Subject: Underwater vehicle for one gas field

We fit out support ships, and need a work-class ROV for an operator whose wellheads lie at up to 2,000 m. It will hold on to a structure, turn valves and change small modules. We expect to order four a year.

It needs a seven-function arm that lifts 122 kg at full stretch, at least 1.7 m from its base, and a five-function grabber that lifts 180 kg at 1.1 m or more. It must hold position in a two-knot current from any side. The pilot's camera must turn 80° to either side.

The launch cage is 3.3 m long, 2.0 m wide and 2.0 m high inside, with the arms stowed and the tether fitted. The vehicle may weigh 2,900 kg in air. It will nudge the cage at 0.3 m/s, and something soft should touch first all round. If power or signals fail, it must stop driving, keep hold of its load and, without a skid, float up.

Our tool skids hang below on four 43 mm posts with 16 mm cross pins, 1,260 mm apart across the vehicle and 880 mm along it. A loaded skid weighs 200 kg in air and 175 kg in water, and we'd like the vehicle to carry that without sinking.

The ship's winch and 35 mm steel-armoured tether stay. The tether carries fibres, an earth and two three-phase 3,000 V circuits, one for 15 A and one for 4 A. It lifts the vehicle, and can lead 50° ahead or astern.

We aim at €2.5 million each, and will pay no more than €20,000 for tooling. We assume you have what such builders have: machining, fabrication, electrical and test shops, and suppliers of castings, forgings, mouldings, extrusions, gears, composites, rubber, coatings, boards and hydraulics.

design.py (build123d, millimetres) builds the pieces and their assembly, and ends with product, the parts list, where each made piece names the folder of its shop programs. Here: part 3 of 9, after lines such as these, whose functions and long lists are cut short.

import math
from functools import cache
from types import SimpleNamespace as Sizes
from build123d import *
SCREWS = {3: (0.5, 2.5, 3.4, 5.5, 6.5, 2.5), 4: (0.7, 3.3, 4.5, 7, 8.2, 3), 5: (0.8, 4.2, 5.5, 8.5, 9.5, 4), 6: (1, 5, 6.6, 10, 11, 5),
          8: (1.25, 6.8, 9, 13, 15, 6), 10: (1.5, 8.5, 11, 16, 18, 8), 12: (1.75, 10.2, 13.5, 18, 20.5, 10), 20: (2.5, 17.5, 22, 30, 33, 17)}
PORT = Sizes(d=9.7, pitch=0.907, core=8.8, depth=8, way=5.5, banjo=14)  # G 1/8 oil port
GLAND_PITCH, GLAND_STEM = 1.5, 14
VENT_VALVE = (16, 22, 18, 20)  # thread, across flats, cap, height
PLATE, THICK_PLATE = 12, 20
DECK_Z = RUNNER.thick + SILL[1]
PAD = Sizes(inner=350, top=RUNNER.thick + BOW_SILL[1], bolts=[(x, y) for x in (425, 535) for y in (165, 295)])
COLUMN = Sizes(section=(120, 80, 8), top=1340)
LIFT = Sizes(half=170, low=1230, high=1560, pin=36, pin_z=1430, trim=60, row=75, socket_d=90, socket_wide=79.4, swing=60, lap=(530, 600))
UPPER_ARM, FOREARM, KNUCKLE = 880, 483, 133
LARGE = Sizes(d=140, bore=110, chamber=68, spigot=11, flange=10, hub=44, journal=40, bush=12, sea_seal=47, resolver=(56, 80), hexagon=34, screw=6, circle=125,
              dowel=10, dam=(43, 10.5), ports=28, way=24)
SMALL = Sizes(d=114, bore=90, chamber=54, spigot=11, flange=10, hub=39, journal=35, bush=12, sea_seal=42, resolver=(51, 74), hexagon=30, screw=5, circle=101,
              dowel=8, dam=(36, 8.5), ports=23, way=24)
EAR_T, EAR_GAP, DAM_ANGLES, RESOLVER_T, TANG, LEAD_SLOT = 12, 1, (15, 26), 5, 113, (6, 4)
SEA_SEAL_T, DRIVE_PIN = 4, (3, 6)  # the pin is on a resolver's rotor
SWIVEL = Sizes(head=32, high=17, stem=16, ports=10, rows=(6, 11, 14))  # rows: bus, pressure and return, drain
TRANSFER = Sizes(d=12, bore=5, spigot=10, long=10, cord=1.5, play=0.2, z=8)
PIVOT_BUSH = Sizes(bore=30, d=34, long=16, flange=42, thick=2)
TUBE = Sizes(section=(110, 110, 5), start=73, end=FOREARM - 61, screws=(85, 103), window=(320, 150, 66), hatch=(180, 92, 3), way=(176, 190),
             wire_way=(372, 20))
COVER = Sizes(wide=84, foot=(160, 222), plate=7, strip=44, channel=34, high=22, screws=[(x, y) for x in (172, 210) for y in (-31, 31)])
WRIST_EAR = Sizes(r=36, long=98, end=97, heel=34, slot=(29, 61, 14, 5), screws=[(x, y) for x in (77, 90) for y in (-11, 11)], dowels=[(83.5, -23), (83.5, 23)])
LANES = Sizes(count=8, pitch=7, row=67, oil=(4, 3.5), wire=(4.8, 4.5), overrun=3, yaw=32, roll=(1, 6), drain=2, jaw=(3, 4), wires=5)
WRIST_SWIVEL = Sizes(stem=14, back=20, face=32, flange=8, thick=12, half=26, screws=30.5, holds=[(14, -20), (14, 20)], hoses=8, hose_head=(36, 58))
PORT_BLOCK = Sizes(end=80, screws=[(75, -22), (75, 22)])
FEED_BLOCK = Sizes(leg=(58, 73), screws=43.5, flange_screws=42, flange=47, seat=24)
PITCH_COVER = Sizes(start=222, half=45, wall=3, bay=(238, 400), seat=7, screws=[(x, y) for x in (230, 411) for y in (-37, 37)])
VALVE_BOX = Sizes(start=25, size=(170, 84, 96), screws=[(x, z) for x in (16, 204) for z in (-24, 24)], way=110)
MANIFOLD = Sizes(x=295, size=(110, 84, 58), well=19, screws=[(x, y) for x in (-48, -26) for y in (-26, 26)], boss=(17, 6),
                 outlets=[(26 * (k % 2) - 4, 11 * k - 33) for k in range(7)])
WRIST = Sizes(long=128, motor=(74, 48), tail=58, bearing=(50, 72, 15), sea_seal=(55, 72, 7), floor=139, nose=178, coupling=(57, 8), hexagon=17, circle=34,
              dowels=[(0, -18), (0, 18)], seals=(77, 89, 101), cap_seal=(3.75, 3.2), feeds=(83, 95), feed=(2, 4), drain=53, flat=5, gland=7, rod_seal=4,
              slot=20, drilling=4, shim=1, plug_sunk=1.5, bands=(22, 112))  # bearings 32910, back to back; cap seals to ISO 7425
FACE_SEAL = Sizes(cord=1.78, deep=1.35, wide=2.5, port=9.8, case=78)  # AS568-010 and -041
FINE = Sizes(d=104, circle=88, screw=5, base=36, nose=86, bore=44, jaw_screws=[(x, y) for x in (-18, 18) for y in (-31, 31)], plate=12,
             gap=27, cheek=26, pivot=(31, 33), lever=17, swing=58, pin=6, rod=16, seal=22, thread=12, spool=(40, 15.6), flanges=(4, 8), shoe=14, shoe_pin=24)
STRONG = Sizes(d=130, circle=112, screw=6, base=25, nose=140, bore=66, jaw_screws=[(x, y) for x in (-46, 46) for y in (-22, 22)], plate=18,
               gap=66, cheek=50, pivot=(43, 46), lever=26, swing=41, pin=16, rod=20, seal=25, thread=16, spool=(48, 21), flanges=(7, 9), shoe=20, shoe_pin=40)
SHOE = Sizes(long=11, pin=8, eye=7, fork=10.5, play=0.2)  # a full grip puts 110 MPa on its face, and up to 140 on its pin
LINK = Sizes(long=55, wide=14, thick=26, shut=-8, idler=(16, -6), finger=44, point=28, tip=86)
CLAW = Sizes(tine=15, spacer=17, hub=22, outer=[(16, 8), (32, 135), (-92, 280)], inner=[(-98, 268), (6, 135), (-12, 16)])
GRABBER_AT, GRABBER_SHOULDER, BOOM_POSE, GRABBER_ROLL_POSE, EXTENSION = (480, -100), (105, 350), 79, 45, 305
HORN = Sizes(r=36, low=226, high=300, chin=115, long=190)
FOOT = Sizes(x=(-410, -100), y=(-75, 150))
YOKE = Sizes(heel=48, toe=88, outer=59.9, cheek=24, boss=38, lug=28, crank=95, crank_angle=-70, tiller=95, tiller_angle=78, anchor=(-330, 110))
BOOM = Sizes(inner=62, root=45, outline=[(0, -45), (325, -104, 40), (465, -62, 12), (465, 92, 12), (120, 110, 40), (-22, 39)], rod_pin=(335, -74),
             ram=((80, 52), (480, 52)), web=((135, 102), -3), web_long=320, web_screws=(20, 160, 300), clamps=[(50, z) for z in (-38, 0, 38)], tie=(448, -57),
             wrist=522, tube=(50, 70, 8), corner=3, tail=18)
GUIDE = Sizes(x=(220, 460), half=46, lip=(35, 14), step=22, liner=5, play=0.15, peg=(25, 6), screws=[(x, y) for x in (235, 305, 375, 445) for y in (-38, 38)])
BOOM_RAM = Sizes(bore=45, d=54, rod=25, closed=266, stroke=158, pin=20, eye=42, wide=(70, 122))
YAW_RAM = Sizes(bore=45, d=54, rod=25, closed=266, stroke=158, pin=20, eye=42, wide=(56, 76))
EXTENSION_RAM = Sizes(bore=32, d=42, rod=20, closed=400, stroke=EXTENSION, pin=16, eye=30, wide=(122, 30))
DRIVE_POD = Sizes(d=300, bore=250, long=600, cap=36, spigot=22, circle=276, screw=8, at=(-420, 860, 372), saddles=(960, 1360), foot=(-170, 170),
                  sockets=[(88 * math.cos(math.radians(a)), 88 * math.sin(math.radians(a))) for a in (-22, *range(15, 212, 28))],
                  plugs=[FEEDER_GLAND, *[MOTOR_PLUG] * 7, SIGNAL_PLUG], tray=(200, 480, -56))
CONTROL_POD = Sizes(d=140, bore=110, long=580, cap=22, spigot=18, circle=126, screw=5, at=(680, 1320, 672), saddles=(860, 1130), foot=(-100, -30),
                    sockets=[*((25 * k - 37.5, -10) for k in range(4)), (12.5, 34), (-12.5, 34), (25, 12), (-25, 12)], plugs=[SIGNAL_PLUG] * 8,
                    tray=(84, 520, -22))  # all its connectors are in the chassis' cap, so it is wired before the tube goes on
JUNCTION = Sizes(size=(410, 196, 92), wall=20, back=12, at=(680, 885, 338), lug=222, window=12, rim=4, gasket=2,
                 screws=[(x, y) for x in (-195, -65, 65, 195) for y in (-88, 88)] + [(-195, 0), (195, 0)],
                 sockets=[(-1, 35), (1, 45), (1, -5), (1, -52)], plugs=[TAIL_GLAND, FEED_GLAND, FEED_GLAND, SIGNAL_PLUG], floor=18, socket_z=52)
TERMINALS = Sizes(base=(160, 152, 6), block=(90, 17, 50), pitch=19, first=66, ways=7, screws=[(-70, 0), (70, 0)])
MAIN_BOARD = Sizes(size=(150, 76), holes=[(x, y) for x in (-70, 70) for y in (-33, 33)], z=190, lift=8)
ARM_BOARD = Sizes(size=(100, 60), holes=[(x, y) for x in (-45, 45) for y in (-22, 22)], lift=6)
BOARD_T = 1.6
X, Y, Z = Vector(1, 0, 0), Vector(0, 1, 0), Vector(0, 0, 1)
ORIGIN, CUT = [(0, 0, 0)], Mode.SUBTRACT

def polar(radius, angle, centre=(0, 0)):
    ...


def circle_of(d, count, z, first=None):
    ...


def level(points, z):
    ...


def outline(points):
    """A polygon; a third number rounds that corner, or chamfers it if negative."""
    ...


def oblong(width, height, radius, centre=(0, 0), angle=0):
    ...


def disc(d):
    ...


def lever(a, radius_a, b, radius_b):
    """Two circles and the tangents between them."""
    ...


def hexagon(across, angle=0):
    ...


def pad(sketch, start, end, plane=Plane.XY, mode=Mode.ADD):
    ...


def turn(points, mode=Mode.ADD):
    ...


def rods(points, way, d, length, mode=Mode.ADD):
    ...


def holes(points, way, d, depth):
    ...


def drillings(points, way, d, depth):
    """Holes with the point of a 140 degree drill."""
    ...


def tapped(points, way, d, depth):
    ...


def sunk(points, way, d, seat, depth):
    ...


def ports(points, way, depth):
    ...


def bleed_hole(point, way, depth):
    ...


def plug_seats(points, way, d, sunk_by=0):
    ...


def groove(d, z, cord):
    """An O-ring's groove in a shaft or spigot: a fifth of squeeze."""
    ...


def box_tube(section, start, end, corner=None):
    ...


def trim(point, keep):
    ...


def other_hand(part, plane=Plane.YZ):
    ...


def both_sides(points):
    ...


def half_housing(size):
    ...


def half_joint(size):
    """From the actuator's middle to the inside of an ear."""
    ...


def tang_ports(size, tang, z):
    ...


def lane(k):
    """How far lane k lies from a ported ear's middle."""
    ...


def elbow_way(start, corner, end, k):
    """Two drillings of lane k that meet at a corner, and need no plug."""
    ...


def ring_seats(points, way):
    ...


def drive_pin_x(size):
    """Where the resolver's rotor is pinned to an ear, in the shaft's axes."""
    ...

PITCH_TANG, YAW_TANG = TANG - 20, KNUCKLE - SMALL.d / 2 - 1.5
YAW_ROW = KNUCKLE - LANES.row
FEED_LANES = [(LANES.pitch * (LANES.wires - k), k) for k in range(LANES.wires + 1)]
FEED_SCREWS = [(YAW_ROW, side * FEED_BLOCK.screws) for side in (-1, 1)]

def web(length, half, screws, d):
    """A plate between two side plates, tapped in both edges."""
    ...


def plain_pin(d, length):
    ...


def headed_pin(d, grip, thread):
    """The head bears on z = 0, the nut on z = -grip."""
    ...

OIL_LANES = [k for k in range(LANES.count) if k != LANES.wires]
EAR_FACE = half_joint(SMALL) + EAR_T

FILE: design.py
STEM_Z = (-EAR_FACE - EAR_GAP, -EAR_FACE - EAR_GAP - WRIST_SWIVEL.thick)  # a wrist swivel's stem clears the plain ear
BLOCK_MIDDLE = EAR_T + WRIST_SWIVEL.thick / 2


def ear_plate():
    """Two dowels carry the joint's torque; the screws only hold the ear on."""
    ear = WRIST_EAR
    pad(outline([(-ear.r, -ear.r, ear.r - 3), (ear.end, -ear.heel, 6), (ear.end, ear.heel, 6), (-ear.r, ear.r, ear.r - 3)]), 0, EAR_T)
    pad(hexagon(SMALL.hexagon), 0, EAR_T, mode=CUT)
    sunk(level(ear.screws, EAR_T), -Z, 6, 6, EAR_T)
    holes(level(ear.dowels, EAR_T), -Z, 10, EAR_T)
    holes([(drive_pin_x(SMALL), 0, 0)], Z, DRIVE_PIN[0], EAR_T)


@cache
def make_wrist_ear():
    start, end, wide, deep = WRIST_EAR.slot
    with BuildPart() as piece:
        ear_plate()
        pad(lever((start, 0), wide / 2, (end, 0), wide / 2), EAR_T - deep, EAR_T, mode=CUT)
    return piece.part


def ear_ports(lanes, z):
    return [(LANES.row, lane(k), z) for k in lanes]


def block_ports(lanes):
    return [(WRIST_SWIVEL.face, lane(k), BLOCK_MIDDLE) for k in lanes]


def flange_screws(x, y, z):
    return [(x, side * y, z) for side in (-1, 1)]


@cache
def make_ported_ear():
    with BuildPart() as piece:
        ear_plate()
        holes(ear_ports(OIL_LANES, 0), Z, LANES.oil[0], EAR_T)
        holes(ear_ports([LANES.wires], 0), Z, LANES.wire[0], EAR_T)
        ring_seats(ear_ports(OIL_LANES, 0), Z)
        ring_seats(ear_ports(OIL_LANES, EAR_T), -Z)
        tapped(level(PORT_BLOCK.screws + WRIST_SWIVEL.holds, EAR_T), -Z, 4, 8.5)
    return piece.part


@cache
def make_port_block():
    """Turns the lanes from the swivel's face down into the ear."""
    start, end = WRIST_SWIVEL.face, PORT_BLOCK.end
    with BuildPart() as piece:
        pad(outline([(start, -WRIST_EAR.heel), (end, -WRIST_EAR.heel, 6), (end, WRIST_EAR.heel, 6), (start, WRIST_EAR.heel)]), EAR_T, EAR_T + WRIST_SWIVEL.thick)
        for k in range(LANES.count):
            elbow_way(*block_ports([k]), *ear_ports([k], BLOCK_MIDDLE), *ear_ports([k], EAR_T), k)
        ring_seats(block_ports(OIL_LANES), X)
        tapped(flange_screws(start, WRIST_SWIVEL.screws, BLOCK_MIDDLE), X, 4, 13)
        holes(level(PORT_BLOCK.screws, EAR_T), Z, SCREWS[4][2], WRIST_SWIVEL.thick)
    return piece.part


FEED_PORTS = [[(x, y, z) for y, k in FEED_LANES if k != LANES.wires] for x, z in ((YAW_ROW, -half_housing(SMALL)), (WRIST_SWIVEL.face, sum(STEM_Z) / 2))]
YAW_LEAD_Z = LEAD_SLOT[1] / 2 - half_housing(SMALL) - SMALL.flange


@cache
def make_yaw_feed_block():
    """Stands on the yaw housing's tang, and reaches over the ear to hold and feed the yaw swivel's stem."""
    (near, far), (under, top), foot, face, middle = FEED_BLOCK.leg, STEM_Z, -half_housing(SMALL), WRIST_SWIVEL.face, sum(STEM_Z) / 2
    with BuildPart() as piece:
        pad(outline([(near, foot), (far, foot), (far, top), (face, top), (face, under), (near, under)]), -half_joint(SMALL), half_joint(SMALL), Plane.XZ)
        for y, k in FEED_LANES:
            elbow_way((face, y, middle), (YAW_ROW, y, middle), (YAW_ROW, y, foot), k)
        holes([(near, 0, YAW_LEAD_Z)], X, LANES.oil[1], YAW_ROW - near)  # the yaw resolver's lead joins the wires here
        ring_seats(FEED_PORTS[0], -Z)
        ring_seats(FEED_PORTS[1], X)
        tapped(flange_screws(face, FEED_BLOCK.flange_screws, middle), X, 4, 13)
        sunk(level(FEED_SCREWS, top), Z, 4, FEED_BLOCK.seat, foot - top)
    return piece.part


@cache
def make_pitch_cover():
    """Closes in the manifold's outlets and their hoses, and holds the pitch swivel's stem. Its z starts on the forearm's wall."""
    cover, wall = PITCH_COVER, TUBE.section[0] / 2
    end, ceiling, (long, wide) = FOREARM + cover.half, -STEM_Z[1] - wall, WRIST_SWIVEL.hose_head
    with BuildPart() as piece:
        pad(outline([(cover.start, -cover.half, 6), (end, -cover.half, cover.half - 1), (end, cover.half, cover.half - 1), (cover.start, cover.half, 6)]), 0, COVER.high)
        pad(oblong(2 * (end - TUBE.end), 3 * cover.half, 0, (end, 0)), 0, -STEM_Z[0] - wall, mode=CUT)  # the ear passes under it
        pad(oblong(cover.bay[1] - cover.bay[0], 2 * (cover.half - cover.wall), 7, (sum(cover.bay) / 2, 0)), 0, ceiling, mode=CUT)
        pad(oblong(FOREARM + long / 2 - MANIFOLD.x, wide, 7, ((FOREARM + long / 2 + MANIFOLD.x) / 2, 0)), 0, ceiling, mode=CUT)
        sunk(level(cover.screws, COVER.high), -Z, 5, cover.seat, COVER.high)
    return piece.part


@cache
def make_valve_box():
    long, high, wide = VALVE_BOX.size
    middle = VALVE_BOX.start + long / 2
    with BuildPart() as piece:
        pad(oblong(long + 36, 8, 0, (middle, 4)), -wide / 2, wide / 2)
        pad(outline([(VALVE_BOX.start, 0), (VALVE_BOX.start + long, 0), (VALVE_BOX.start + long, high, 22), (VALVE_BOX.start, high, -25)]), -wide / 2, wide / 2)
        for side in (-1, 1):
            pad(lever((middle - 35, 42), 20, (middle + 45, 42), 20), side * wide / 2, side * (wide / 2 + 6))
        rods([(VALVE_BOX.way, 0, 0)], -Y, 56, 42)
        holes([(x, 0, z) for x, z in VALVE_BOX.screws], Y, SCREWS[6][2], 8)
    return piece.part


def manifold_well():
    return oblong(MANIFOLD.size[0] - 5, MANIFOLD.size[1] - 4, 2)


@cache
def make_forearm_manifold():
    """Its outlets' bosses stand through the forearm's wall, so that each banjo seals on its own port's face."""
    long, high, wide = MANIFOLD.size
    with BuildPart() as piece:
        pad(oblong(long, high, 0), -wide - MANIFOLD.well, 0)
        pad(manifold_well(), -wide - MANIFOLD.well, -wide, mode=CUT)
        rods(level(MANIFOLD.outlets, 0), Z, *MANIFOLD.boss)
        holes(level(MANIFOLD.screws, 0), -Z, 6, 14)
        holes(level(MANIFOLD.outlets, MANIFOLD.boss[1]), -Z, PORT.d, PORT.depth)
        holes(level(ARM_BOARD.holes, -wide), Z, 3, 7)
        for end, size in ((-1, LARGE), (1, SMALL)):
            holes(tang_ports(size, end * long / 2, TRANSFER.z + TUBE.section[2] - TUBE.section[0] / 2), -end * X, TRANSFER.spigot, TRANSFER.long + 2)
    return piece.part


@cache
def make_board_potting():
    """It fills the manifold's well over the board and its plugs, and keeps the sea from them"""
    with BuildPart() as piece:
        pad(manifold_well(), -ARM_BOARD.lift, MANIFOLD.well - ARM_BOARD.lift)
        pad(oblong(*ARM_BOARD.size, 0), 0, BOARD_T, mode=CUT)
        holes(level(ARM_BOARD.holes, -ARM_BOARD.lift), Z, SCREWS[3][4], ARM_BOARD.lift + BOARD_T + 3)
    return piece.part


# From face to face: where the transfer tubes to the elbow and to the wrist's pitch start and end
TRANSFER_SPANS = [(TANG, MANIFOLD.x - MANIFOLD.size[0] / 2), (MANIFOLD.x + MANIFOLD.size[0] / 2, FOREARM - PITCH_TANG)]


def transfer_tube(span):
    """It floats between the manifold and an actuator, with an O-ring on each spigot."""
    half, spigot = (span[1] - span[0]) / 2 - TRANSFER.play, TRANSFER.spigot / 2 - 0.02
    end = [(TRANSFER.d / 2, half), (spigot, half), (spigot, half + TRANSFER.long, -0.5), (TRANSFER.bore / 2, half + TRANSFER.long)]
    with BuildPart() as piece:
        turn([*end, *((p[0], -p[1], *p[2:]) for p in end[::-1])])
        for side in (-1, 1):
            groove(TRANSFER.spigot, side * (half + TRANSFER.long / 2), TRANSFER.cord)
    return piece.part


@cache
def make_elbow_tube():
    return transfer_tube(TRANSFER_SPANS[0])


@cache
def make_pitch_tube():
    return transfer_tube(TRANSFER_SPANS[1])


SWIVEL_Z, STEM_FACE = half_joint(LARGE) + EAR_T, COVER.channel / 2 + 1


@cache
def make_swivel_body():
    head, body, stem, top = SWIVEL.head / 2, LARGE.way / 2 - 0.08, SWIVEL.stem / 2, SWIVEL_Z + SWIVEL.high
    with BuildPart() as piece:
        turn([(0, top), (head, top), (head, SWIVEL_Z), (body, SWIVEL_Z), (body, -SWIVEL_Z + 4), (stem, -SWIVEL_Z + 4), (stem, 0), (0, 0)])
    return piece.part


@cache
def make_swivel_stem():
    with BuildPart() as piece:
        rods([(0, 0, -0.1)], -Z, SWIVEL.stem - 0.1, SWIVEL_Z + 4)
        pad(oblong(COVER.channel - 0.2, COVER.channel - 0.2, COVER.channel / 2 - 0.2), -SWIVEL_Z - 2, -SWIVEL_Z - COVER.high + 3)
        pad(oblong(STEM_FACE, COVER.channel, 0, (STEM_FACE / 2, 0)), -SWIVEL_Z - 2, -SWIVEL_Z - COVER.high + 3)
    return piece.part


def swivel_head(low, half, flange, screws):
    """A wrist swivel's flat head, whose ports open in its face toward +x."""
    swivel, neck = WRIST_SWIVEL, WRIST_SWIVEL.face - WRIST_SWIVEL.flange
    side = [(-swivel.back, swivel.half, 14), (neck, half), (neck, flange), (swivel.face, flange)]
    pad(outline([*side, *((p[0], -p[1], *p[2:]) for p in side[::-1])]), low, low + swivel.thick)
    holes(flange_screws(neck, screws, low + swivel.thick / 2), X, SCREWS[4][2], swivel.flange)


@cache
def make_wrist_swivel_body():
    """In the ported ear's axes. The yaw uses five of its seven passages."""
    with BuildPart() as piece:
        swivel_head(EAR_T, WRIST_SWIVEL.half, WRIST_EAR.heel, WRIST_SWIVEL.screws)
        rods([(0, 0, EAR_T)], -Z, SMALL.way - 0.16, 2 * EAR_FACE - 4)
        holes(ORIGIN, -Z, WRIST_SWIVEL.stem, 2 * EAR_FACE)
        holes(block_ports(OIL_LANES), -X, LANES.oil[1], WRIST_SWIVEL.flange)
        holes(level(WRIST_SWIVEL.holds, EAR_T), Z, SCREWS[4][2], WRIST_SWIVEL.thick)
    return piece.part


def wrist_swivel_stem():
    rods([(0, 0, STEM_Z[0])], Z, WRIST_SWIVEL.stem - 0.1, half_joint(SMALL) - STEM_Z[0] - 0.1)


@cache
def make_pitch_swivel_stem():
    with BuildPart() as piece:
        pad(oblong(*WRIST_SWIVEL.hose_head, 0), *STEM_Z)
        fillet(piece.edges().filter_by(Axis.Z).group_by(Axis.X)[0], 8)
        wrist_swivel_stem()
    return piece.part


@cache
def make_yaw_swivel_stem():
    with BuildPart() as piece:
        swivel_head(STEM_Z[1], FEED_BLOCK.flange_screws - 4, FEED_BLOCK.flange, FEED_BLOCK.flange_screws)
        wrist_swivel_stem()
        holes(FEED_PORTS[1], -X, LANES.oil[1], WRIST_SWIVEL.flange)
    return piece.part


# Wrists

MOTOR_PEGS, MOTOR_PORTS = [(-24, 0), (24, 0)], [(-11, -24), (11, -24)]
# Where the arm's lanes turn forward in its wrist base, whose +x face carries the ported ear
ROLL_PORTS, JAW_PORTS = [(11, -lane(k)) for k in LANES.roll], [(44.5, -lane(k)) for k in LANES.jaw]
DRAIN_PORT, LEAD_PORT = (30, -lane(LANES.drain)), (4, -lane(LANES.wires))
JAW_WAYS = Sizes(at=[(43.4, 6), (43.4, -6)], d=6.5, meet=43, cross=3.2, sunk=(3, 0.6))
MOTOR_SCREWS, MOTOR_SEAT = [(x, y) for x in (-21, 21) for y in (-13, 13)], 8
ROLL_RESOLVER = Sizes(d=24, long=12)


def wrist_ports(size):
    """On the grabber wrist's flat, from one side to the other: jaw, roll, the case's drain, roll, jaw."""
    (left, _), (right, _), roll = *MOTOR_PORTS, 10 - size.base
    return [(x, WRIST.flat - size.d / 2, z) for x, z in ((left, WRIST.feeds[0]), (left, roll), (0, WRIST.drain), (right, roll), (right, WRIST.feeds[1]))]


FRONT_BEARING = WRIST.long - WRIST.sea_seal[2] - 1 - WRIST.bearing[2]
BASE_ROW = LANES.row - WRIST_EAR.long
SPINDLE_END = WRIST.tail + WRIST.shim
TAIL_PLUG, TAIL_WAY = (13, 0, SPINDLE_END), 7
JAW_CROSSINGS = [(FINE.d / 2, y, z) for (_, y), z in zip(JAW_WAYS.at, WRIST.feeds)]


def wrist_base(size):
    """The roll motor is bolted onto an O-ring round each of its ports; a third seals the housing."""
    seal, half = FACE_SEAL, half_joint(SMALL)
    with BuildPart() as piece:
        if size is FINE:
            pad(eased((disc(size.d) & oblong(2 * half, 2 * size.d, 0)) + oblong(2 * half, 2 * WRIST_EAR.heel, 2), 9), -size.base, 0)
            holes(ORIGIN, -Z, ROLL_RESOLVER.d + 4, ROLL_RESOLVER.long + 1)
            for k, (x, y) in zip([*LANES.roll, *LANES.jaw, LANES.drain, LANES.wires], [*ROLL_PORTS, *JAW_PORTS, DRAIN_PORT, LEAD_PORT]):
                elbow_way((half, y, BASE_ROW), (x, y, BASE_ROW), (x, y, 0), k)
            ring_seats(level(JAW_PORTS, 0), -Z)
            for side in (-1, 1):
                tapped([(side * half, y, x - WRIST_EAR.long) for x, y in WRIST_EAR.screws], -side * X, 6, 12)
                holes([(side * half, y, x - WRIST_EAR.long) for x, y in WRIST_EAR.dowels], -side * X, 10, 12)
        else:
            rods(ORIGIN, -Z, size.d, size.base)
            trim((0, WRIST.flat - size.d / 2, 0), Y)
            holes(level(MOTOR_PORTS, 0), -Z, PORT.way, size.base - 6)
            ports(wrist_ports(size)[1::2], Y, size.d / 2 - 26)
        sunk(circle_of(size.circle, 4, -size.base), Z, size.screw, size.base - 15, size.base)
        holes(level(MOTOR_PEGS, 0), -Z, 8, 9)
        tapped(level(MOTOR_SCREWS, 0), -Z, 6, 12)
        holes(level(ROLL_PORTS if size is FINE else MOTOR_PORTS, 0), -Z, seal.port, seal.deep)
        pad(disc(seal.case + seal.wide) - disc(seal.case - seal.wide), -seal.deep, 0, mode=CUT)
    return piece.part


def wrist_housing(size):
    """Both bearings run in the case's oil, behind the sea seal; a drilling joins their chambers, and the drain keeps them at the reservoirs' pressure."""
    bore, outer, wide = WRIST.bearing
    land, seat, back, front = bore / 2 + 0.06, outer / 2, WRIST.tail + wide, FRONT_BEARING
    pocket, deep = WRIST.motor[0] / 2 + 0.03, WRIST.motor[1] + 1
    with BuildPart() as piece:
        turn([(pocket, 0, -0.5), (size.d / 2, 0, -1), (size.d / 2, WRIST.long, -3), (seat, WRIST.long, -0.5), (seat, front), (seat - 3, front),
              (seat - 3, front - 1), (land, front - 1, -0.5), (land, back + 1), (seat - 3, back + 1), (seat - 3, back), (seat, back), (seat, deep), (pocket, deep)])
        for z in WRIST.bands:
            groove(size.d, z, 1.5)
        tapped(circle_of(size.circle, 4, 0), Z, size.screw, 12)
        holes([(0, seat - 6, front)], -Z, SCREWS[4][2], front - back)
        if size is FINE:  # the jaw's oil runs forward in the wall, then in to the spindle's grooves
            drillings(level(JAW_PORTS, 0), Z, LANES.oil[0], JAW_WAYS.meet + 2)
            drillings(level(JAW_WAYS.at, WRIST.long), -Z, JAW_WAYS.d, WRIST.long - JAW_WAYS.meet + 2)
            plug_seats(level(JAW_WAYS.at, WRIST.long), -Z, 8, JAW_WAYS.sunk[0])
            holes(JAW_CROSSINGS, -X, JAW_WAYS.cross, size.d / 2)
            plug_seats(JAW_CROSSINGS, -X, 4, JAW_WAYS.sunk[1])
        else:
            jaw_a, drain, jaw_b = wrist_ports(size)[::2]
            trim((0, WRIST.flat - size.d / 2, 0), Y)
            ports([jaw_a, jaw_b], Y, size.d / 2 - land + 1)
            ports([drain], Y, size.d / 2 - seat)
    return piece.part


def spindle_plugs(size):
    return [(size.nose / 2, 0, z) for z in (WRIST.floor - 4.5, WRIST.nose - WRIST.gland - 2)]


def spindle(size):
    """The front cone is pressed on; the rear one slides, and the coupling draws it up until it stops on the shim."""
    journal, shoulder, radius, stop = WRIST.bearing[0] / 2, WRIST.sea_seal[0] / 2, size.nose / 2, FRONT_BEARING + WRIST.bearing[2]
    with BuildPart() as piece:
        turn([(0, SPINDLE_END), (journal - 0.005, SPINDLE_END, -1), (journal - 0.005, WRIST.seals[-1]), (journal + 0.005, WRIST.seals[-1]), (journal + 0.005, stop),
              (shoulder, stop, -0.5), (shoulder, WRIST.long + 1), (radius, WRIST.long + 1, -1),
              (radius, WRIST.nose, -1), (size.bore / 2, WRIST.nose, -1), (size.bore / 2, WRIST.floor), (0, WRIST.floor)])
        for places, (deep, wide) in ((WRIST.seals, WRIST.cap_seal), (WRIST.feeds, WRIST.feed)):
            for z in places:
                pad(disc(size.nose) - disc(2 * (journal - deep)), z - wide / 2, z + wide / 2, mode=CUT)
        holes(level(WRIST.dowels, SPINDLE_END), Z, 8, 9)
        tapped(circle_of(WRIST.circle, 4, SPINDLE_END), Z, 5, 10)
        tapped(level(size.jaw_screws, WRIST.nose), -Z, size.screw, 15)
        # Oil ways: from the first feed groove to behind the piston, from the second round to its rod side
        low, high = spindle_plugs(size)
        holes([(-journal, 0, WRIST.feeds[0])], X, WRIST.feed[1] - 0.5, journal + 2)
        holes([(0, 0, WRIST.floor)], -Z, 8.2, WRIST.floor - WRIST.feeds[0] + 3)
        holes([(journal, 0, WRIST.feeds[1])], -X, WRIST.feed[1] - 0.5, 14)
        drillings([TAIL_PLUG], Z, TAIL_WAY, low[2] - SPINDLE_END)
        plug_seats([TAIL_PLUG], Z, 8)
        holes([low], -X, WRIST.drilling, radius - TAIL_PLUG[0] + TAIL_WAY / 2 + 1)
        holes([(size.bore / 2 + 7, 0, WRIST.nose)], -Z, WRIST.drilling, WRIST.nose - low[2] + 1)
        plug_seats([(size.bore / 2 + 7, 0, WRIST.nose)], -Z, 5)
        holes([high], -X, WRIST.drilling, radius - size.bore / 2 + 1)
        plug_seats([low, high], -X, 5, WRIST.plug_sunk)
    return piece.part


@cache
def make_coupling():
    d, thick = WRIST.coupling
    with BuildPart() as piece:
        rods(ORIGIN, Z, d, thick)
        pad(hexagon(WRIST.hexagon, 30), 0, thick, mode=CUT)
        sunk(circle_of(WRIST.circle, 4, 0), Z, 5, 5, thick)
        holes(level(WRIST.dowels, 0), Z, 8, thick)  # the dowels carry the roll's torque
    return piece.part


@cache
def make_bearing_shim():
    """Laminated shim stock. It is peeled in steps of 0.05 to the measured stack, for 0 to 0.05 of preload"""
    with BuildPart() as piece:
        rods(ORIGIN, Z, WRIST.bearing[0] - 2, WRIST.shim)
        holes(circle_of(WRIST.circle, 4, 0), Z, SCREWS[5][2], WRIST.shim)
        holes(level(WRIST.dowels, 0), Z, 8.2, WRIST.shim)
    return piece.part


def jaw_stroke(size):
    return 2 * size.lever * math.sin(math.radians(size.swing / 2))


def spool_z(size):
    """The middle of the spool with the jaw shut, from the wrist's base."""
    return WRIST.nose + size.pivot[1] - jaw_stroke(size) / 2


def lever_nose(size):
    return polar(size.lever, 180 + size.swing / 2)


def spool_ends(size):
    return -WRIST.slot / 2 - size.flanges[0], WRIST.slot / 2 + size.flanges[1]


def rod_thread(size):
    """Where the piston rod's thread starts, and its length."""
    low, high = spool_ends(size)
    return spool_z(size) + low + 4, high - low - 5


def piston(size):
    low, radius, rod, crest = WRIST.floor, size.bore / 2 - 0.04, size.rod / 2 - 0.02, size.thread / 2
    top, seat, (start, long) = WRIST.nose - WRIST.gland - jaw_stroke(size), spool_z(size) + spool_ends(size)[0], rod_thread(size)
    with BuildPart() as piece:
        turn([(0, low), (radius, low, -0.5), (radius, top, -2.5), (rod, top), (rod, seat, -0.5), (0.8 * crest, seat), (0.8 * crest, start), (crest, start),
              (crest, start + long, -1.5), (0, start + long)])
        groove(size.bore, low + 5, 3)
    return piece.part


def spool(size):
    (rim, root), (low, high), bore, gap = (d / 2 for d in size.spool), spool_ends(size), size.thread / 2, WRIST.slot / 2
    with BuildPart() as piece:
        turn([(bore, low), (rim, low), (rim, -gap), (root, -gap), (root, gap), (rim, gap), (rim, high, -0.5), (bore, high)])
    return piece.part


IDLER_PIVOT = (FINE.pivot[0] + LINK.idler[0], FINE.pivot[1] + LINK.idler[1])


def jaw_body(size, side, pins):
    with BuildPart() as piece:
        pad(eased(oblong(2 * side[0][0], 2 * size.cheek, 0) + disc(size.nose), 11), 0, size.plate)
        rods(ORIGIN, -Z, size.bore - 0.06, WRIST.gland)
        groove(size.bore, -WRIST.gland / 2, 2.25)
        for way in (-1, 1):
            pad(outline(both_sides(side)), way * size.gap / 2, way * size.cheek, Plane.XZ)
        holes([(0, 0, size.plate - 2)], Z, size.spool[0] + 2, size.nose)
        holes([(0, 0, size.plate)], -Z, size.rod + 0.1, size.nose)
        holes([(0, 0, -WRIST.gland)], Z, size.seal, WRIST.rod_seal)  # the oil presses the rod seal onto its floor
        holes([(x, size.cheek, z) for x, z in both_sides(pins)], -Y, size.pin, 2 * size.cheek)
        holes(level(size.jaw_screws, 0), Z, SCREWS[size.screw][2], size.plate)
        if size is STRONG:
            holes(level(size.jaw_screws, size.plate), -Z, SCREWS[size.screw][4], size.plate - FINE.plate)
    return piece.part


@cache
def make_wrist_base():
    return wrist_base(FINE)


@cache
def make_grabber_wrist_base():
    return wrist_base(STRONG)


@cache
def make_wrist_housing():
    return wrist_housing(FINE)


@cache
def make_grabber_wrist_housing():
    return wrist_housing(STRONG)


@cache
def make_spindle():
    return spindle(FINE)


@cache
def make_grabber_spindle():
    return spindle(STRONG)


@cache
def make_piston():
    return piston(FINE)


@cache
def make_grabber_piston():
    return piston(STRONG)


@cache
def make_spool():
    return spool(FINE)


@cache
def make_grabber_spool():
    return spool(STRONG)


@cache
def make_jaw_body():
    return jaw_body(FINE, [(56, 0), (56, 42, 12)], [FINE.pivot, IDLER_PIVOT])


@cache
def make_grabber_jaw_body():
    return jaw_body(STRONG, [(62, 0), (62, 68, 21)], [STRONG.pivot])


LINK_TIP = polar(LINK.long, 90 - LINK.shut)


def crank_lever(size, hub):
    """The short arm whose eye carries the shoe."""
    return lever((0, 0), hub, lever_nose(size), SHOE.eye)


def shoe_fork(size, middle):
    """Cuts the room for a shoe whose middle lies at that height, and the hole for its pin."""
    half = size.shoe / 2 + SHOE.play
    pad(oblong(2 * SHOE.fork, 4 * SHOE.eye, 0, lever_nose(size), size.swing / 2), middle - half, middle + half, mode=CUT)
    holes([(*lever_nose(size), -size.gap)], Z, SHOE.pin, 2 * size.gap)


def shoe(size):
    """It swivels on its pin, and slides flat on the spool's flanges."""
    with BuildPart() as piece:
        pad(oblong(SHOE.long, WRIST.slot - 0.1, 0.5), -size.shoe / 2, size.shoe / 2)
        holes([(0, 0, size.shoe / 2)], -Z, SHOE.pin + 0.1, size.shoe)
    return piece.part


@cache
def make_jaw_shoe():
    return shoe(FINE)


@cache
def make_claw_shoe():
    return shoe(STRONG)


def eased(sketch, radius):
    """The sketch with its inside corners rounded for the cutter."""
    face = sketch.faces()[0]
    hollow = [v for v in face.vertices() if sum(face.is_inside((*polar(0.2, 7 + 15 * k, (v.X, v.Y)), 0)) for k in range(24)) > 13]
    return Sketch([face.fillet_2d(radius, hollow)])


def jaw_link(driven):
    with BuildPart() as piece:
        plan = lever((0, 0), LINK.wide / 2, LINK_TIP, LINK.wide / 2)
        pad(eased(plan + crank_lever(FINE, LINK.wide / 2), 3.2) if driven else plan, -LINK.thick / 2, LINK.thick / 2)
        holes(level([(0, 0), LINK_TIP], LINK.thick / 2), -Z, FINE.pin + 0.1, LINK.thick)
        if driven:
            shoe_fork(FINE, 0)
    return piece.part


@cache
def make_jaw_crank():
    return jaw_link(True)


@cache
def make_jaw_idler():
    return jaw_link(False)


@cache
def make_finger():
    """Its origin is the crank's pin; the gripping face lies on the tool's axis when the jaw is shut."""
    face, tip, half = 0.1 - FINE.pivot[0] - LINK_TIP[0], LINK.tip - LINK_TIP[1], LINK.finger / 2
    with BuildPart() as piece:
        pad(outline([(face, 6), (-6, -9, 5), (25, -17, 7), (25, 10, 12), (face + 9, tip + 8, 3), (face, tip + 8)]), -half, half)
        pad(oblong(100, 40, 0, (0, -11.5)), -FINE.gap / 2, FINE.gap / 2, mode=CUT)
        for side in (-1, 1):
            pad(oblong(100, 40, 0, (0, 38)), side * LINK.point / 2, side * half, mode=CUT)
        holes(level([(0, 0), LINK.idler], half), -Z, FINE.pin, LINK.finger)
    return piece.part


def claw_hub():
    return lever((0, 0), 14, (4, 14), CLAW.hub - 2) + crank_lever(STRONG, 10)


@cache
def make_claw_spacer():
    with BuildPart() as piece:
        pad(eased(claw_hub(), 3.2), 0, CLAW.spacer)
        holes(ORIGIN, Z, STRONG.pin + 0.5, CLAW.spacer)
        shoe_fork(STRONG, CLAW.spacer)
    return piece.part


@cache
def make_claw():
    with BuildPart() as piece:
        with BuildSketch() as tine:
            with BuildLine():
                back, palm = ThreePointArc(*CLAW.outer), ThreePointArc(*CLAW.inner)
                Line(back @ 1, palm @ 0)
                Line(palm @ 1, back @ 0)
            make_face()
            add(claw_hub())
        pad(eased(tine.sketch, 3.2), 0, CLAW.tine)
        holes(ORIGIN, Z, STRONG.pin + 0.5, CLAW.tine)
        shoe_fork(STRONG, 0)
    return piece.part


def roll_motor(resolver):
    with BuildPart() as piece:
        rods(ORIGIN, Z, *WRIST.motor)
        rods(level(MOTOR_PEGS, 0), -Z, 7.98, 7)
        holes([(0, 0, WRIST.motor[1])], -Z, 22, 30)
        holes(level(ROLL_PORTS if resolver else MOTOR_PORTS, 0), Z, PORT.way, 12)
        sunk(level(MOTOR_SCREWS, WRIST.motor[1]), -Z, 6, MOTOR_SEAT, WRIST.motor[1])
        if resolver:
            rods(ORIGIN, -Z, ROLL_RESOLVER.d, ROLL_RESOLVER.long)
            holes([(*DRAIN_PORT, 0)], Z, LANES.oil[1], WRIST.motor[1])
    return piece.part


@cache
def make_roll_motor_shaft():
    with BuildPart() as piece:
        rods([(0, 0, WRIST.motor[1] + 1)], -Z, 21.9, 30.9)
        pad(hexagon(WRIST.hexagon - 0.04, 30), WRIST.motor[1] + 1, WRIST.tail - 0.5)
    return piece.part


# Five-function grabber

FOOT_TOP = PAD.top + THICK_PLATE
YOKE_Z = (HORN.low - PIVOT_BUSH.thick - 0.1, HORN.high + PIVOT_BUSH.thick + 0.1)
YOKE_PIN, TILLER_PIN = polar(YOKE.crank, YOKE.crank_angle, GRABBER_SHOULDER), polar(YOKE.tiller, YOKE.tiller_angle)
YAW_RAM_Z = (HORN.low + HORN.high) / 2
ANCHOR_TOP = YAW_RAM_Z - YAW_RAM.wide[0] / 2 - 0.5
BOOM_OUTER = BOOM.inner + EAR_T
BOOM_SCREWS = [polar(x, BOOM.web[1], BOOM.web[0]) for x in BOOM.web_screws] + [BOOM.tie]


@cache
def make_grabber_foot():
    with BuildPart() as piece:
        pad(outline([(FOOT.x[i], FOOT.y[j], 15) for i, j in ((0, 0), (1, 0), (1, 1), (0, 1))]), PAD.top, FOOT_TOP)
        holes([(GRABBER_AT[1] - y, x - GRABBER_AT[0], PAD.top) for x, y in PAD.bolts], Z, SCREWS[12][2], THICK_PLATE)
    return piece.part


@cache
def make_grabber_horn():
    with BuildPart() as piece:
        pad(outline([(HORN.r, HORN.high), (HORN.r, HORN.low), (-74, HORN.low, 12), (-HORN.chin, FOOT_TOP), (-HORN.long, FOOT_TOP),
                     (-HORN.long, HORN.high, 50)]), -HORN.r, HORN.r, Plane.XZ)
        pad(oblong(HORN.r, 3 * HORN.r, 0, (HORN.r / 2, 0)) - lever((0, 0), HORN.r - 0.01, (-HORN.long, 0), HORN.r + 20), FOOT_TOP, HORN.high, mode=CUT)
        for side in (-1, 1):
            pad(outline([(-62, 280, 12), (-125, 160, 12), (-170, 160, 12), (-170, 280, 30)]), side * HORN.r, side * (HORN.r - 18), Plane.XZ, CUT)
        holes([(0, 0, HORN.high)], -Z, PIVOT_BUSH.d, HORN.high - HORN.low)
    return piece.part


@cache
def make_anchor_post():
    with BuildPart() as piece:
        turn([(0, FOOT_TOP), (30, FOOT_TOP), (30, ANCHOR_TOP, -2), (0, ANCHOR_TOP)])
        holes([(0, 0, ANCHOR_TOP)], -Z, YAW_RAM.pin, 20)
        holes([(0, 0, ANCHOR_TOP)], -Z, 16, 50)
        holes([(0, 0, ANCHOR_TOP)], -Z, 14, 56)
    return piece.part


@cache
def make_yoke_plate():
    with BuildPart() as piece:
        plan = outline([(-34, -34, 33), (YOKE.heel - 10, -YOKE.outer, 20), (YOKE.toe, -YOKE.outer), (YOKE.toe, YOKE.outer), (YOKE.heel + 6, YOKE.outer, 9),
                        (TILLER_PIN[0] + 22, TILLER_PIN[1] + 23, 20), (TILLER_PIN[0] - 20, TILLER_PIN[1] + 23, 20), (-34, 20, 33)])
        pad(plan, 0, THICK_PLATE)
        holes(ORIGIN, Z, PIVOT_BUSH.bore + 0.2, THICK_PLATE)
        holes([(*TILLER_PIN, 0)], Z, YAW_RAM.pin + 0.2, THICK_PLATE)
    return piece.part


@cache
def make_yoke_cheek():
    half = YOKE.cheek / 2
    with BuildPart() as piece:
        with BuildSketch() as side:
            add(outline([(YOKE.heel, YOKE_Z[0]), (YOKE.toe + 30, YOKE_Z[0]), polar(YOKE.lug, -65, YOKE_PIN), (YOKE.toe + 20, YOKE_Z[1]),
                         (YOKE.heel, YOKE_Z[1])]))
            add(lever(GRABBER_SHOULDER, YOKE.boss, YOKE_PIN, YOKE.lug))
        pad(side.sketch, -half, half, Plane.XZ)
        pad(oblong(80, THICK_PLATE + 2, 7, (YOKE.toe - 32, YOKE_Z[1] + THICK_PLATE / 2 + 1)), -half, half, Plane.XZ, CUT)  # takes the top plate
        holes([(GRABBER_SHOULDER[0], half, GRABBER_SHOULDER[1])], -Y, PIVOT_BUSH.d, YOKE.cheek)
        holes([(YOKE_PIN[0], half, YOKE_PIN[1])], -Y, BOOM_RAM.pin, YOKE.cheek)
    return piece.part

@cache
def make_boom_plate():
    with BuildPart() as piece:
        pad(outline(BOOM.outline) + lever((0, 0), BOOM.root, (60, 0), BOOM.root - 5), BOOM.inner, BOOM_OUTER)
        for relief in ([(70, -30), (205, -22), (205, 80), (125, 82)], [(245, -18), (435, -18), (435, 18), (245, 18)],
                       [(245, 52), (435, 52), (435, 72), (245, 78)]):
            pad(outline([(x, y, 7) for x, y in relief]), BOOM_OUTER - 3, BOOM_OUTER, mode=CUT)
        for point, d in (((0, 0), PIVOT_BUSH.bore), (BOOM.rod_pin, BOOM_RAM.pin), (BOOM.ram[0], EXTENSION_RAM.pin)):
            holes([(*point, BOOM_OUTER)], -Z, d, EAR_T)
        holes(level(GUIDE.screws, BOOM_OUTER), -Z, SCREWS[8][2], EAR_T)
        sunk(level(BOOM_SCREWS, BOOM_OUTER), -Z, 6, 6, EAR_T)
    return piece.part


@cache
def make_boom_plate_mirrored():
    return other_hand(make_boom_plate(), Plane.XY)


@cache
def make_boom_web():
    with BuildPart() as piece:
        web(BOOM.web_long, BOOM.inner, BOOM.web_screws, 6)
        holes([(x, EAR_T / 2, z) for x, z in BOOM.clamps], -Y, 6, EAR_T)
    return piece.part


@cache
def make_boom_tie():
    with BuildPart() as piece:
        Cylinder(9, 2 * BOOM.inner)
        for side in (-1, 1):
            tapped([(0, 0, side * BOOM.inner)], -side * Z, 6, 16)
    return piece.part


GUIDE_PEG = (sum(GUIDE.x) / 2, 0, BOOM.tube[1] / 2 + GUIDE.liner)


def about_tube(gap):
    """The inner boom's section, and that much all round."""
    return oblong(BOOM.tube[0] + 2 * gap, BOOM.tube[1] + 2 * gap, 0)


@cache
def make_boom_guide():
    """Its lips are stepped to pass the extension cylinder."""
    with BuildPart() as piece:
        pad(outline(both_sides([GUIDE.lip, (GUIDE.lip[0], GUIDE.step), (GUIDE.half, GUIDE.step), (GUIDE.half, BOOM.inner)])), *GUIDE.x, Plane.YZ)
        pad(about_tube(GUIDE.liner), *GUIDE.x, Plane.YZ, CUT)
        holes([GUIDE_PEG], Z, GUIDE.peg[0], BOOM.inner)
        tapped(level(GUIDE.screws, BOOM.inner), -Z, 8, 20)
    return piece.part


@cache
def make_guide_liner():
    with BuildPart() as piece:
        pad(about_tube(GUIDE.liner) - about_tube(GUIDE.play), *GUIDE.x, Plane.YZ)
        trim((0, 0, GUIDE.lip[1]), Z)
        rods([GUIDE_PEG], Z, GUIDE.peg[0] + 0.06, GUIDE.peg[1])
    return piece.part


@cache
def make_inner_boom():
    with BuildPart() as piece:
        box_tube(BOOM.tube, BOOM.tail, BOOM.wrist - STRONG.base, BOOM.corner)
    return piece.part


@cache
def make_ram_lug():
    x, y = BOOM.ram[1]
    with BuildPart() as piece:
        pad(outline([(x - 17, BOOM.tube[0] / 2), (BOOM.wrist - STRONG.base, BOOM.tube[0] / 2), (BOOM.wrist - STRONG.base, y + 20, 5),
                     (x - 17, y + 20, 15)]), -5, 5)
        holes([(x, y, 5)], -Z, EXTENSION_RAM.pin + 0.2, 10)
    return piece.part


KINGPIN_GRIP, BOOM_GRIP, LUG_GRIP = YOKE_Z[1] - YOKE_Z[0] + 2 * THICK_PLATE, 2 * BOOM_OUTER, EXTENSION_RAM.wide[1] + 21
ANCHOR_GRIP, LIFT_GRIP = YAW_RAM.wide[0] + 27, COLUMN.section[1] + 2 * THICK_PLATE


@cache
def make_kingpin():
    return headed_pin(PIVOT_BUSH.bore, KINGPIN_GRIP, 20)


@cache
def make_tiller_pin():
    return headed_pin(YAW_RAM.pin, KINGPIN_GRIP, 16)


@cache
def make_anchor_pin():
    return headed_pin(YAW_RAM.pin, ANCHOR_GRIP, 16)


@cache
def make_boom_pivot_pin():
    return headed_pin(PIVOT_BUSH.bore, BOOM_GRIP, 20)


@cache
def make_boom_rod_pin():
    return headed_pin(BOOM_RAM.pin, BOOM_GRIP, 16)


@cache
def make_extension_base_pin():
    return headed_pin(EXTENSION_RAM.pin, BOOM_GRIP, 12)


@cache
def make_extension_rod_pin():
    return headed_pin(EXTENSION_RAM.pin, LUG_GRIP, 12)


@cache
def make_claw_pin():
    return plain_pin(STRONG.pin, 2 * STRONG.cheek + 4)


@cache
def make_yoke_pin():
    return plain_pin(BOOM_RAM.pin, 2 * YOKE.outer)


@cache
def make_lift_pin():
    return headed_pin(LIFT.pin, LIFT_GRIP, 24)


def ram_neck(ram):
    return ram.eye / 2 + 8

def ram_ports(ram, side):
    """The two ports in the boss on that side of a barrel."""
    return [(ram_neck(ram) + 14, side * (ram.d / 2 + 16), z) for z in (-9, 9)]


def ram_barrel(ram, side):
    """The base pin lies on z; the rod leaves toward +x. One without a boss is fed through its hollow rod."""
    neck = ram_neck(ram)
    with BuildPart() as piece:
        Cylinder(ram.eye / 2, ram.wide[0])
        rods(ORIGIN, X, ram.rod, neck)
        rods([(neck - 4, 0, 0)], X, ram.d, ram.closed - 2 * neck + 4)
        if side:
            pad(oblong(24, ram.d / 2 + 16, 0, (neck + 14, side * (ram.d / 4 + 8))), -17, 17)
        holes([(neck + 4, 0, 0)], X, ram.bore, ram.stroke + 20)
        holes([(neck + 4, 0, 0)], X, ram.rod + 0.1, ram.closed)
        Cylinder(ram.pin / 2 + 0.05, ram.wide[0], mode=CUT)
    return piece.part


def ram_rod(ram):
    reach = ram.closed - ram_neck(ram) - 4
    with BuildPart() as piece:
        Cylinder(ram.eye / 2, ram.wide[1])
        rods(ORIGIN, -X, ram.rod, reach)
        rods([(-reach, 0, 0)], X, ram.bore - 0.1, 20)
        Cylinder(ram.pin / 2 + 0.05, ram.wide[1], mode=CUT)
    return piece.part


# Pressure pods, termination box and the brackets on deck


def pod_tube(pod):
    seat, inner, outer, deep = pod.bore / 2, pod.bore / 2 - 2, pod.d / 2, pod.spigot + 4
    with BuildPart() as piece:
        turn([(seat, 0, -1), (outer, 0), (outer, pod.long), (seat, pod.long, -1), (seat, pod.long - deep), (inner, pod.long - deep - 2), (inner, deep + 2),
              (seat, deep)])
        tapped(circle_of(pod.circle, 4, 0), Z, pod.screw, 2 * pod.screw + 4)
        tapped(circle_of(pod.circle, 4, pod.long), -Z, pod.screw, 2 * pod.screw + 4)
    return piece.part


def pod_cap(pod, sockets, vented):
    """Through the valve in a vented cap the pod is proved under vacuum before a dive, and let down before it is opened."""
    spigot = pod.bore / 2 - 0.04
    with BuildPart() as piece:
        turn([(0, -pod.cap), (pod.d / 2, -pod.cap, -1), (pod.d / 2, 0, -1), (spigot, 0), (spigot, pod.spigot, -1), (0, pod.spigot)])
        for z in (4, 10):
            groove(pod.bore, z, 3)
        sunk(circle_of(pod.circle, 4, -pod.cap), Z, pod.screw, pod.cap + 2 * pod.screw - 25 - 15 * (pod is DRIVE_POD), pod.cap)
        for (x, y), (thread, *_) in [*zip(sockets, pod.plugs), *[((0, 0), VENT_VALVE)] * vented]:
            holes([(x, y, -pod.cap)], Z, thread, GLAND_STEM + 2)
            holes([(x, y, -pod.cap)], Z, thread - GLAND_PITCH, pod.cap + pod.spigot)
    return piece.part


TRAY_T = 5
INVERTERS = Sizes(size=(170, 120, 340), z=300, screws=[(x, z) for x in (-60, 60) for z in (-140, 140)], screw=6)
SUPPLY = Sizes(size=(66, 44, 120), z=390, screws=[(0, -45), (0, 45)], screw=4)
MULTIPLEXER = Sizes(size=(70, 34, 50), z=505, screws=[(-20, 0), (20, 0)], screw=4)
MAIN_BOARD_POSTS = [(y, CONTROL_POD.tray[2], MAIN_BOARD.z + x) for x, y in MAIN_BOARD.holes]


def tray_screws(pod, unit):
    return [(x, pod.tray[2] - TRAY_T, unit.z + z) for x, z in unit.screws]


def pod_tray(pod, units):
    width, length, top = pod.tray
    with BuildPart() as piece:
        pad(oblong(width, TRAY_T, 0, (0, top - TRAY_T / 2)), pod.spigot, pod.spigot + length)
        for unit in units:
            holes(tray_screws(pod, unit), Y, SCREWS[unit.screw][2], TRAY_T)
        if pod is CONTROL_POD:
            holes(MAIN_BOARD_POSTS, -Y, 3, TRAY_T)
    return piece.part


BRIDGE_T = 40


def heat_bridge(pod):
    """Leads a unit's heat from the tray to the tube, across a film of thermal grease."""
    width, _, top = pod.tray
    with BuildPart() as piece:
        pad(oblong(width, pod.bore, 0, (0, top - TRAY_T - pod.bore / 2)), -BRIDGE_T / 2, BRIDGE_T / 2)
        Cylinder(pod.bore / 2 - 2.3, BRIDGE_T, rotation=(0, 0, 90), mode=Mode.INTERSECT)
    return piece.part


def tray_unit(pod, unit):
    width, height, length = unit.size
    with BuildPart() as piece:
        pad(oblong(width, height, 3, (0, pod.tray[2] + height / 2)), unit.z - length / 2, unit.z + length / 2)
        holes(tray_screws(pod, unit), Y, unit.screw, TRAY_T + 14)
    return piece.part


def clamp_screws(pod, y):
    return [(side * (pod.d / 2 + 22), y, 0) for side in (-1, 1)]


def pod_saddle(pod):
    half, deck = pod.d / 2 + 34, DECK_Z - pod.at[2]
    knee = max(deck + 30, -pod.d / 2 - 60)
    with BuildPart() as piece:
        pad(outline([(pod.foot[0], deck), (pod.foot[1], deck), (pod.foot[1], knee, 15), (half, -60, 15), (half, 0), (-half, 0), (-half, -60),
                     (pod.foot[0], knee)]),
            -THICK_PLATE / 2, THICK_PLATE / 2)
        Cylinder(pod.d / 2, THICK_PLATE, mode=CUT)
        tapped(clamp_screws(pod, 0), -Y, 8, 20)
    return piece.part


def pod_clamp(pod):
    radius = pod.d / 2
    with BuildPart() as piece:
        with BuildSketch() as band:
            Circle(radius + 9)
            add(oblong(pod.d + 68, 26, 0))
            fillet([v for v in band.vertices() if v.Y > 0 and abs(v.X) < radius + 10], 6.5)
            Circle(radius, mode=CUT)
        pad(band.sketch, -THICK_PLATE / 2, THICK_PLATE / 2)
        trim((0, 1, 0), Y)  # the gap that the screws draw shut
        holes(clamp_screws(pod, 0), Y, SCREWS[8][2], 13)
    return piece.part


@cache
def make_drive_pod_tube():
    return pod_tube(DRIVE_POD)


@cache
def make_drive_pod_cap():
    return pod_cap(DRIVE_POD, DRIVE_POD.sockets, vented=True)


@cache
def make_drive_pod_blank():
    return pod_cap(DRIVE_POD, [], vented=False)


@cache
def make_drive_pod_tray():
    return pod_tray(DRIVE_POD, [INVERTERS])


@cache
def make_drive_pod_bridge():
    return heat_bridge(DRIVE_POD)


@cache
def make_drive_pod_saddle():
    return pod_saddle(DRIVE_POD)


@cache
def make_drive_pod_clamp():
    return pod_clamp(DRIVE_POD)


@cache
def make_control_pod_tube():
    return pod_tube(CONTROL_POD)


@cache
def make_control_pod_cap():
    return pod_cap(CONTROL_POD, CONTROL_POD.sockets, vented=False)


@cache
def make_control_pod_blank():
    return pod_cap(CONTROL_POD, [], vented=True)


@cache
def make_control_pod_tray():
    return pod_tray(CONTROL_POD, [SUPPLY, MULTIPLEXER])


@cache
def make_control_pod_bridge():
    return heat_bridge(CONTROL_POD)


@cache
def make_control_pod_saddle():
    return pod_saddle(CONTROL_POD)


@cache
def make_control_pod_clamp():
    return pod_clamp(CONTROL_POD)


def bare_board(board):
    with BuildPart() as piece:
        pad(oblong(*board.size, 0), 0, BOARD_T)
        holes(level(board.holes, 0), Z, 3.2, BOARD_T)
    return piece.part


@cache
def make_main_board():
    return bare_board(MAIN_BOARD)


@cache
def make_arm_board():
    return bare_board(ARM_BOARD)


JUNCTION_LUGS = [(i * JUNCTION.lug, y) for i in (-1, 1) for y in (-78, 78)]
JUNCTION_SOCKETS = [(side * JUNCTION.size[0] / 2, y, JUNCTION.socket_z) for side, y in JUNCTION.sockets]
JUNCTION_PORT, JUNCTION_BLEED = (-JUNCTION.size[0] / 2, -55, JUNCTION.socket_z), (0, JUNCTION.size[1] / 2, JUNCTION.socket_z)
# Earth screws, each on a spot that is left bare: on the box's floor, on its flange, and on the frame's bracket
EARTH_POINTS = [(-125, -35, JUNCTION.floor), (JUNCTION.lug, -30, JUNCTION.back), (JUNCTION.lug - 100, -128, 0)]


def junction_plan(inset, radius):
    return oblong(JUNCTION.size[0] - 2 * inset, JUNCTION.size[1] - 2 * inset, radius)


@cache
def make_termination_box():
    deep = JUNCTION.size[2]
    with BuildPart() as piece:
        pad(oblong(2 * JUNCTION.lug + 26, JUNCTION.size[1], 8), 0, JUNCTION.back)
        pad(junction_plan(0, 10), 0, deep)
        pad(junction_plan(JUNCTION.wall, 16), JUNCTION.floor, deep, mode=CUT)
        tapped(level(JUNCTION.screws, deep), -Z, 6, 15)
        tapped(level(TERMINALS.screws, JUNCTION.floor), -Z, 5, 11)
        tapped(EARTH_POINTS[:2], -Z, 6, JUNCTION.back)
        holes(level(JUNCTION_LUGS, 0), Z, SCREWS[8][2], JUNCTION.back)
        for socket, (thread, *_) in zip(JUNCTION_SOCKETS, JUNCTION.plugs):
            holes([socket], (-socket[0], 0, 0), thread, JUNCTION.wall + 1)
        bleed_hole(JUNCTION_BLEED, -Y, JUNCTION.wall)
        ports([JUNCTION_PORT], X, JUNCTION.wall)
    return piece.part


def junction_layer(thickness, margin):
    with BuildPart() as piece:
        pad(junction_plan(0, 10), 0, thickness)
        if margin:
            pad(junction_plan(margin, 16), 0, thickness, mode=CUT)
        holes(level(JUNCTION.screws, 0), Z, SCREWS[6][2], thickness)
    return piece.part


@cache
def make_termination_gasket():
    return junction_layer(JUNCTION.gasket, JUNCTION.wall)


@cache
def make_termination_window():
    return junction_layer(JUNCTION.window, 0)


@cache
def make_termination_rim():
    return junction_layer(JUNCTION.rim, 30)


@cache
def make_termination_bracket():
    half = JUNCTION.lug + 18
    with BuildPart() as piece:
        pad(outline(both_sides([(half, DECK_Z - JUNCTION.at[2]), (half, JUNCTION.size[1] / 2, 12)])), -PLATE, 0)
        pad(junction_plan(40, 25), -PLATE, 0, mode=CUT)
        holes(level(JUNCTION_LUGS, 0), -Z, 8, PLATE)
        holes(EARTH_POINTS[2:], -Z, 6, PLATE)
    return piece.part


def terminal_y(way):
    return TERMINALS.first - TERMINALS.pitch * way


@cache
def make_terminal_rail():
    """Three ways for the transformer, earth, three for the pump, and the fibres' splice tray."""
    with BuildPart() as piece:
        pad(oblong(*TERMINALS.base[:2], 3), 0, TERMINALS.base[2])
        for way in range(TERMINALS.ways + 1):
            pad(oblong(*TERMINALS.block[:2], 0, (0, terminal_y(way))), 0, TERMINALS.block[2])
        holes(level(TERMINALS.screws, 0), Z, SCREWS[5][2], TERMINALS.base[2])
    return piece.part
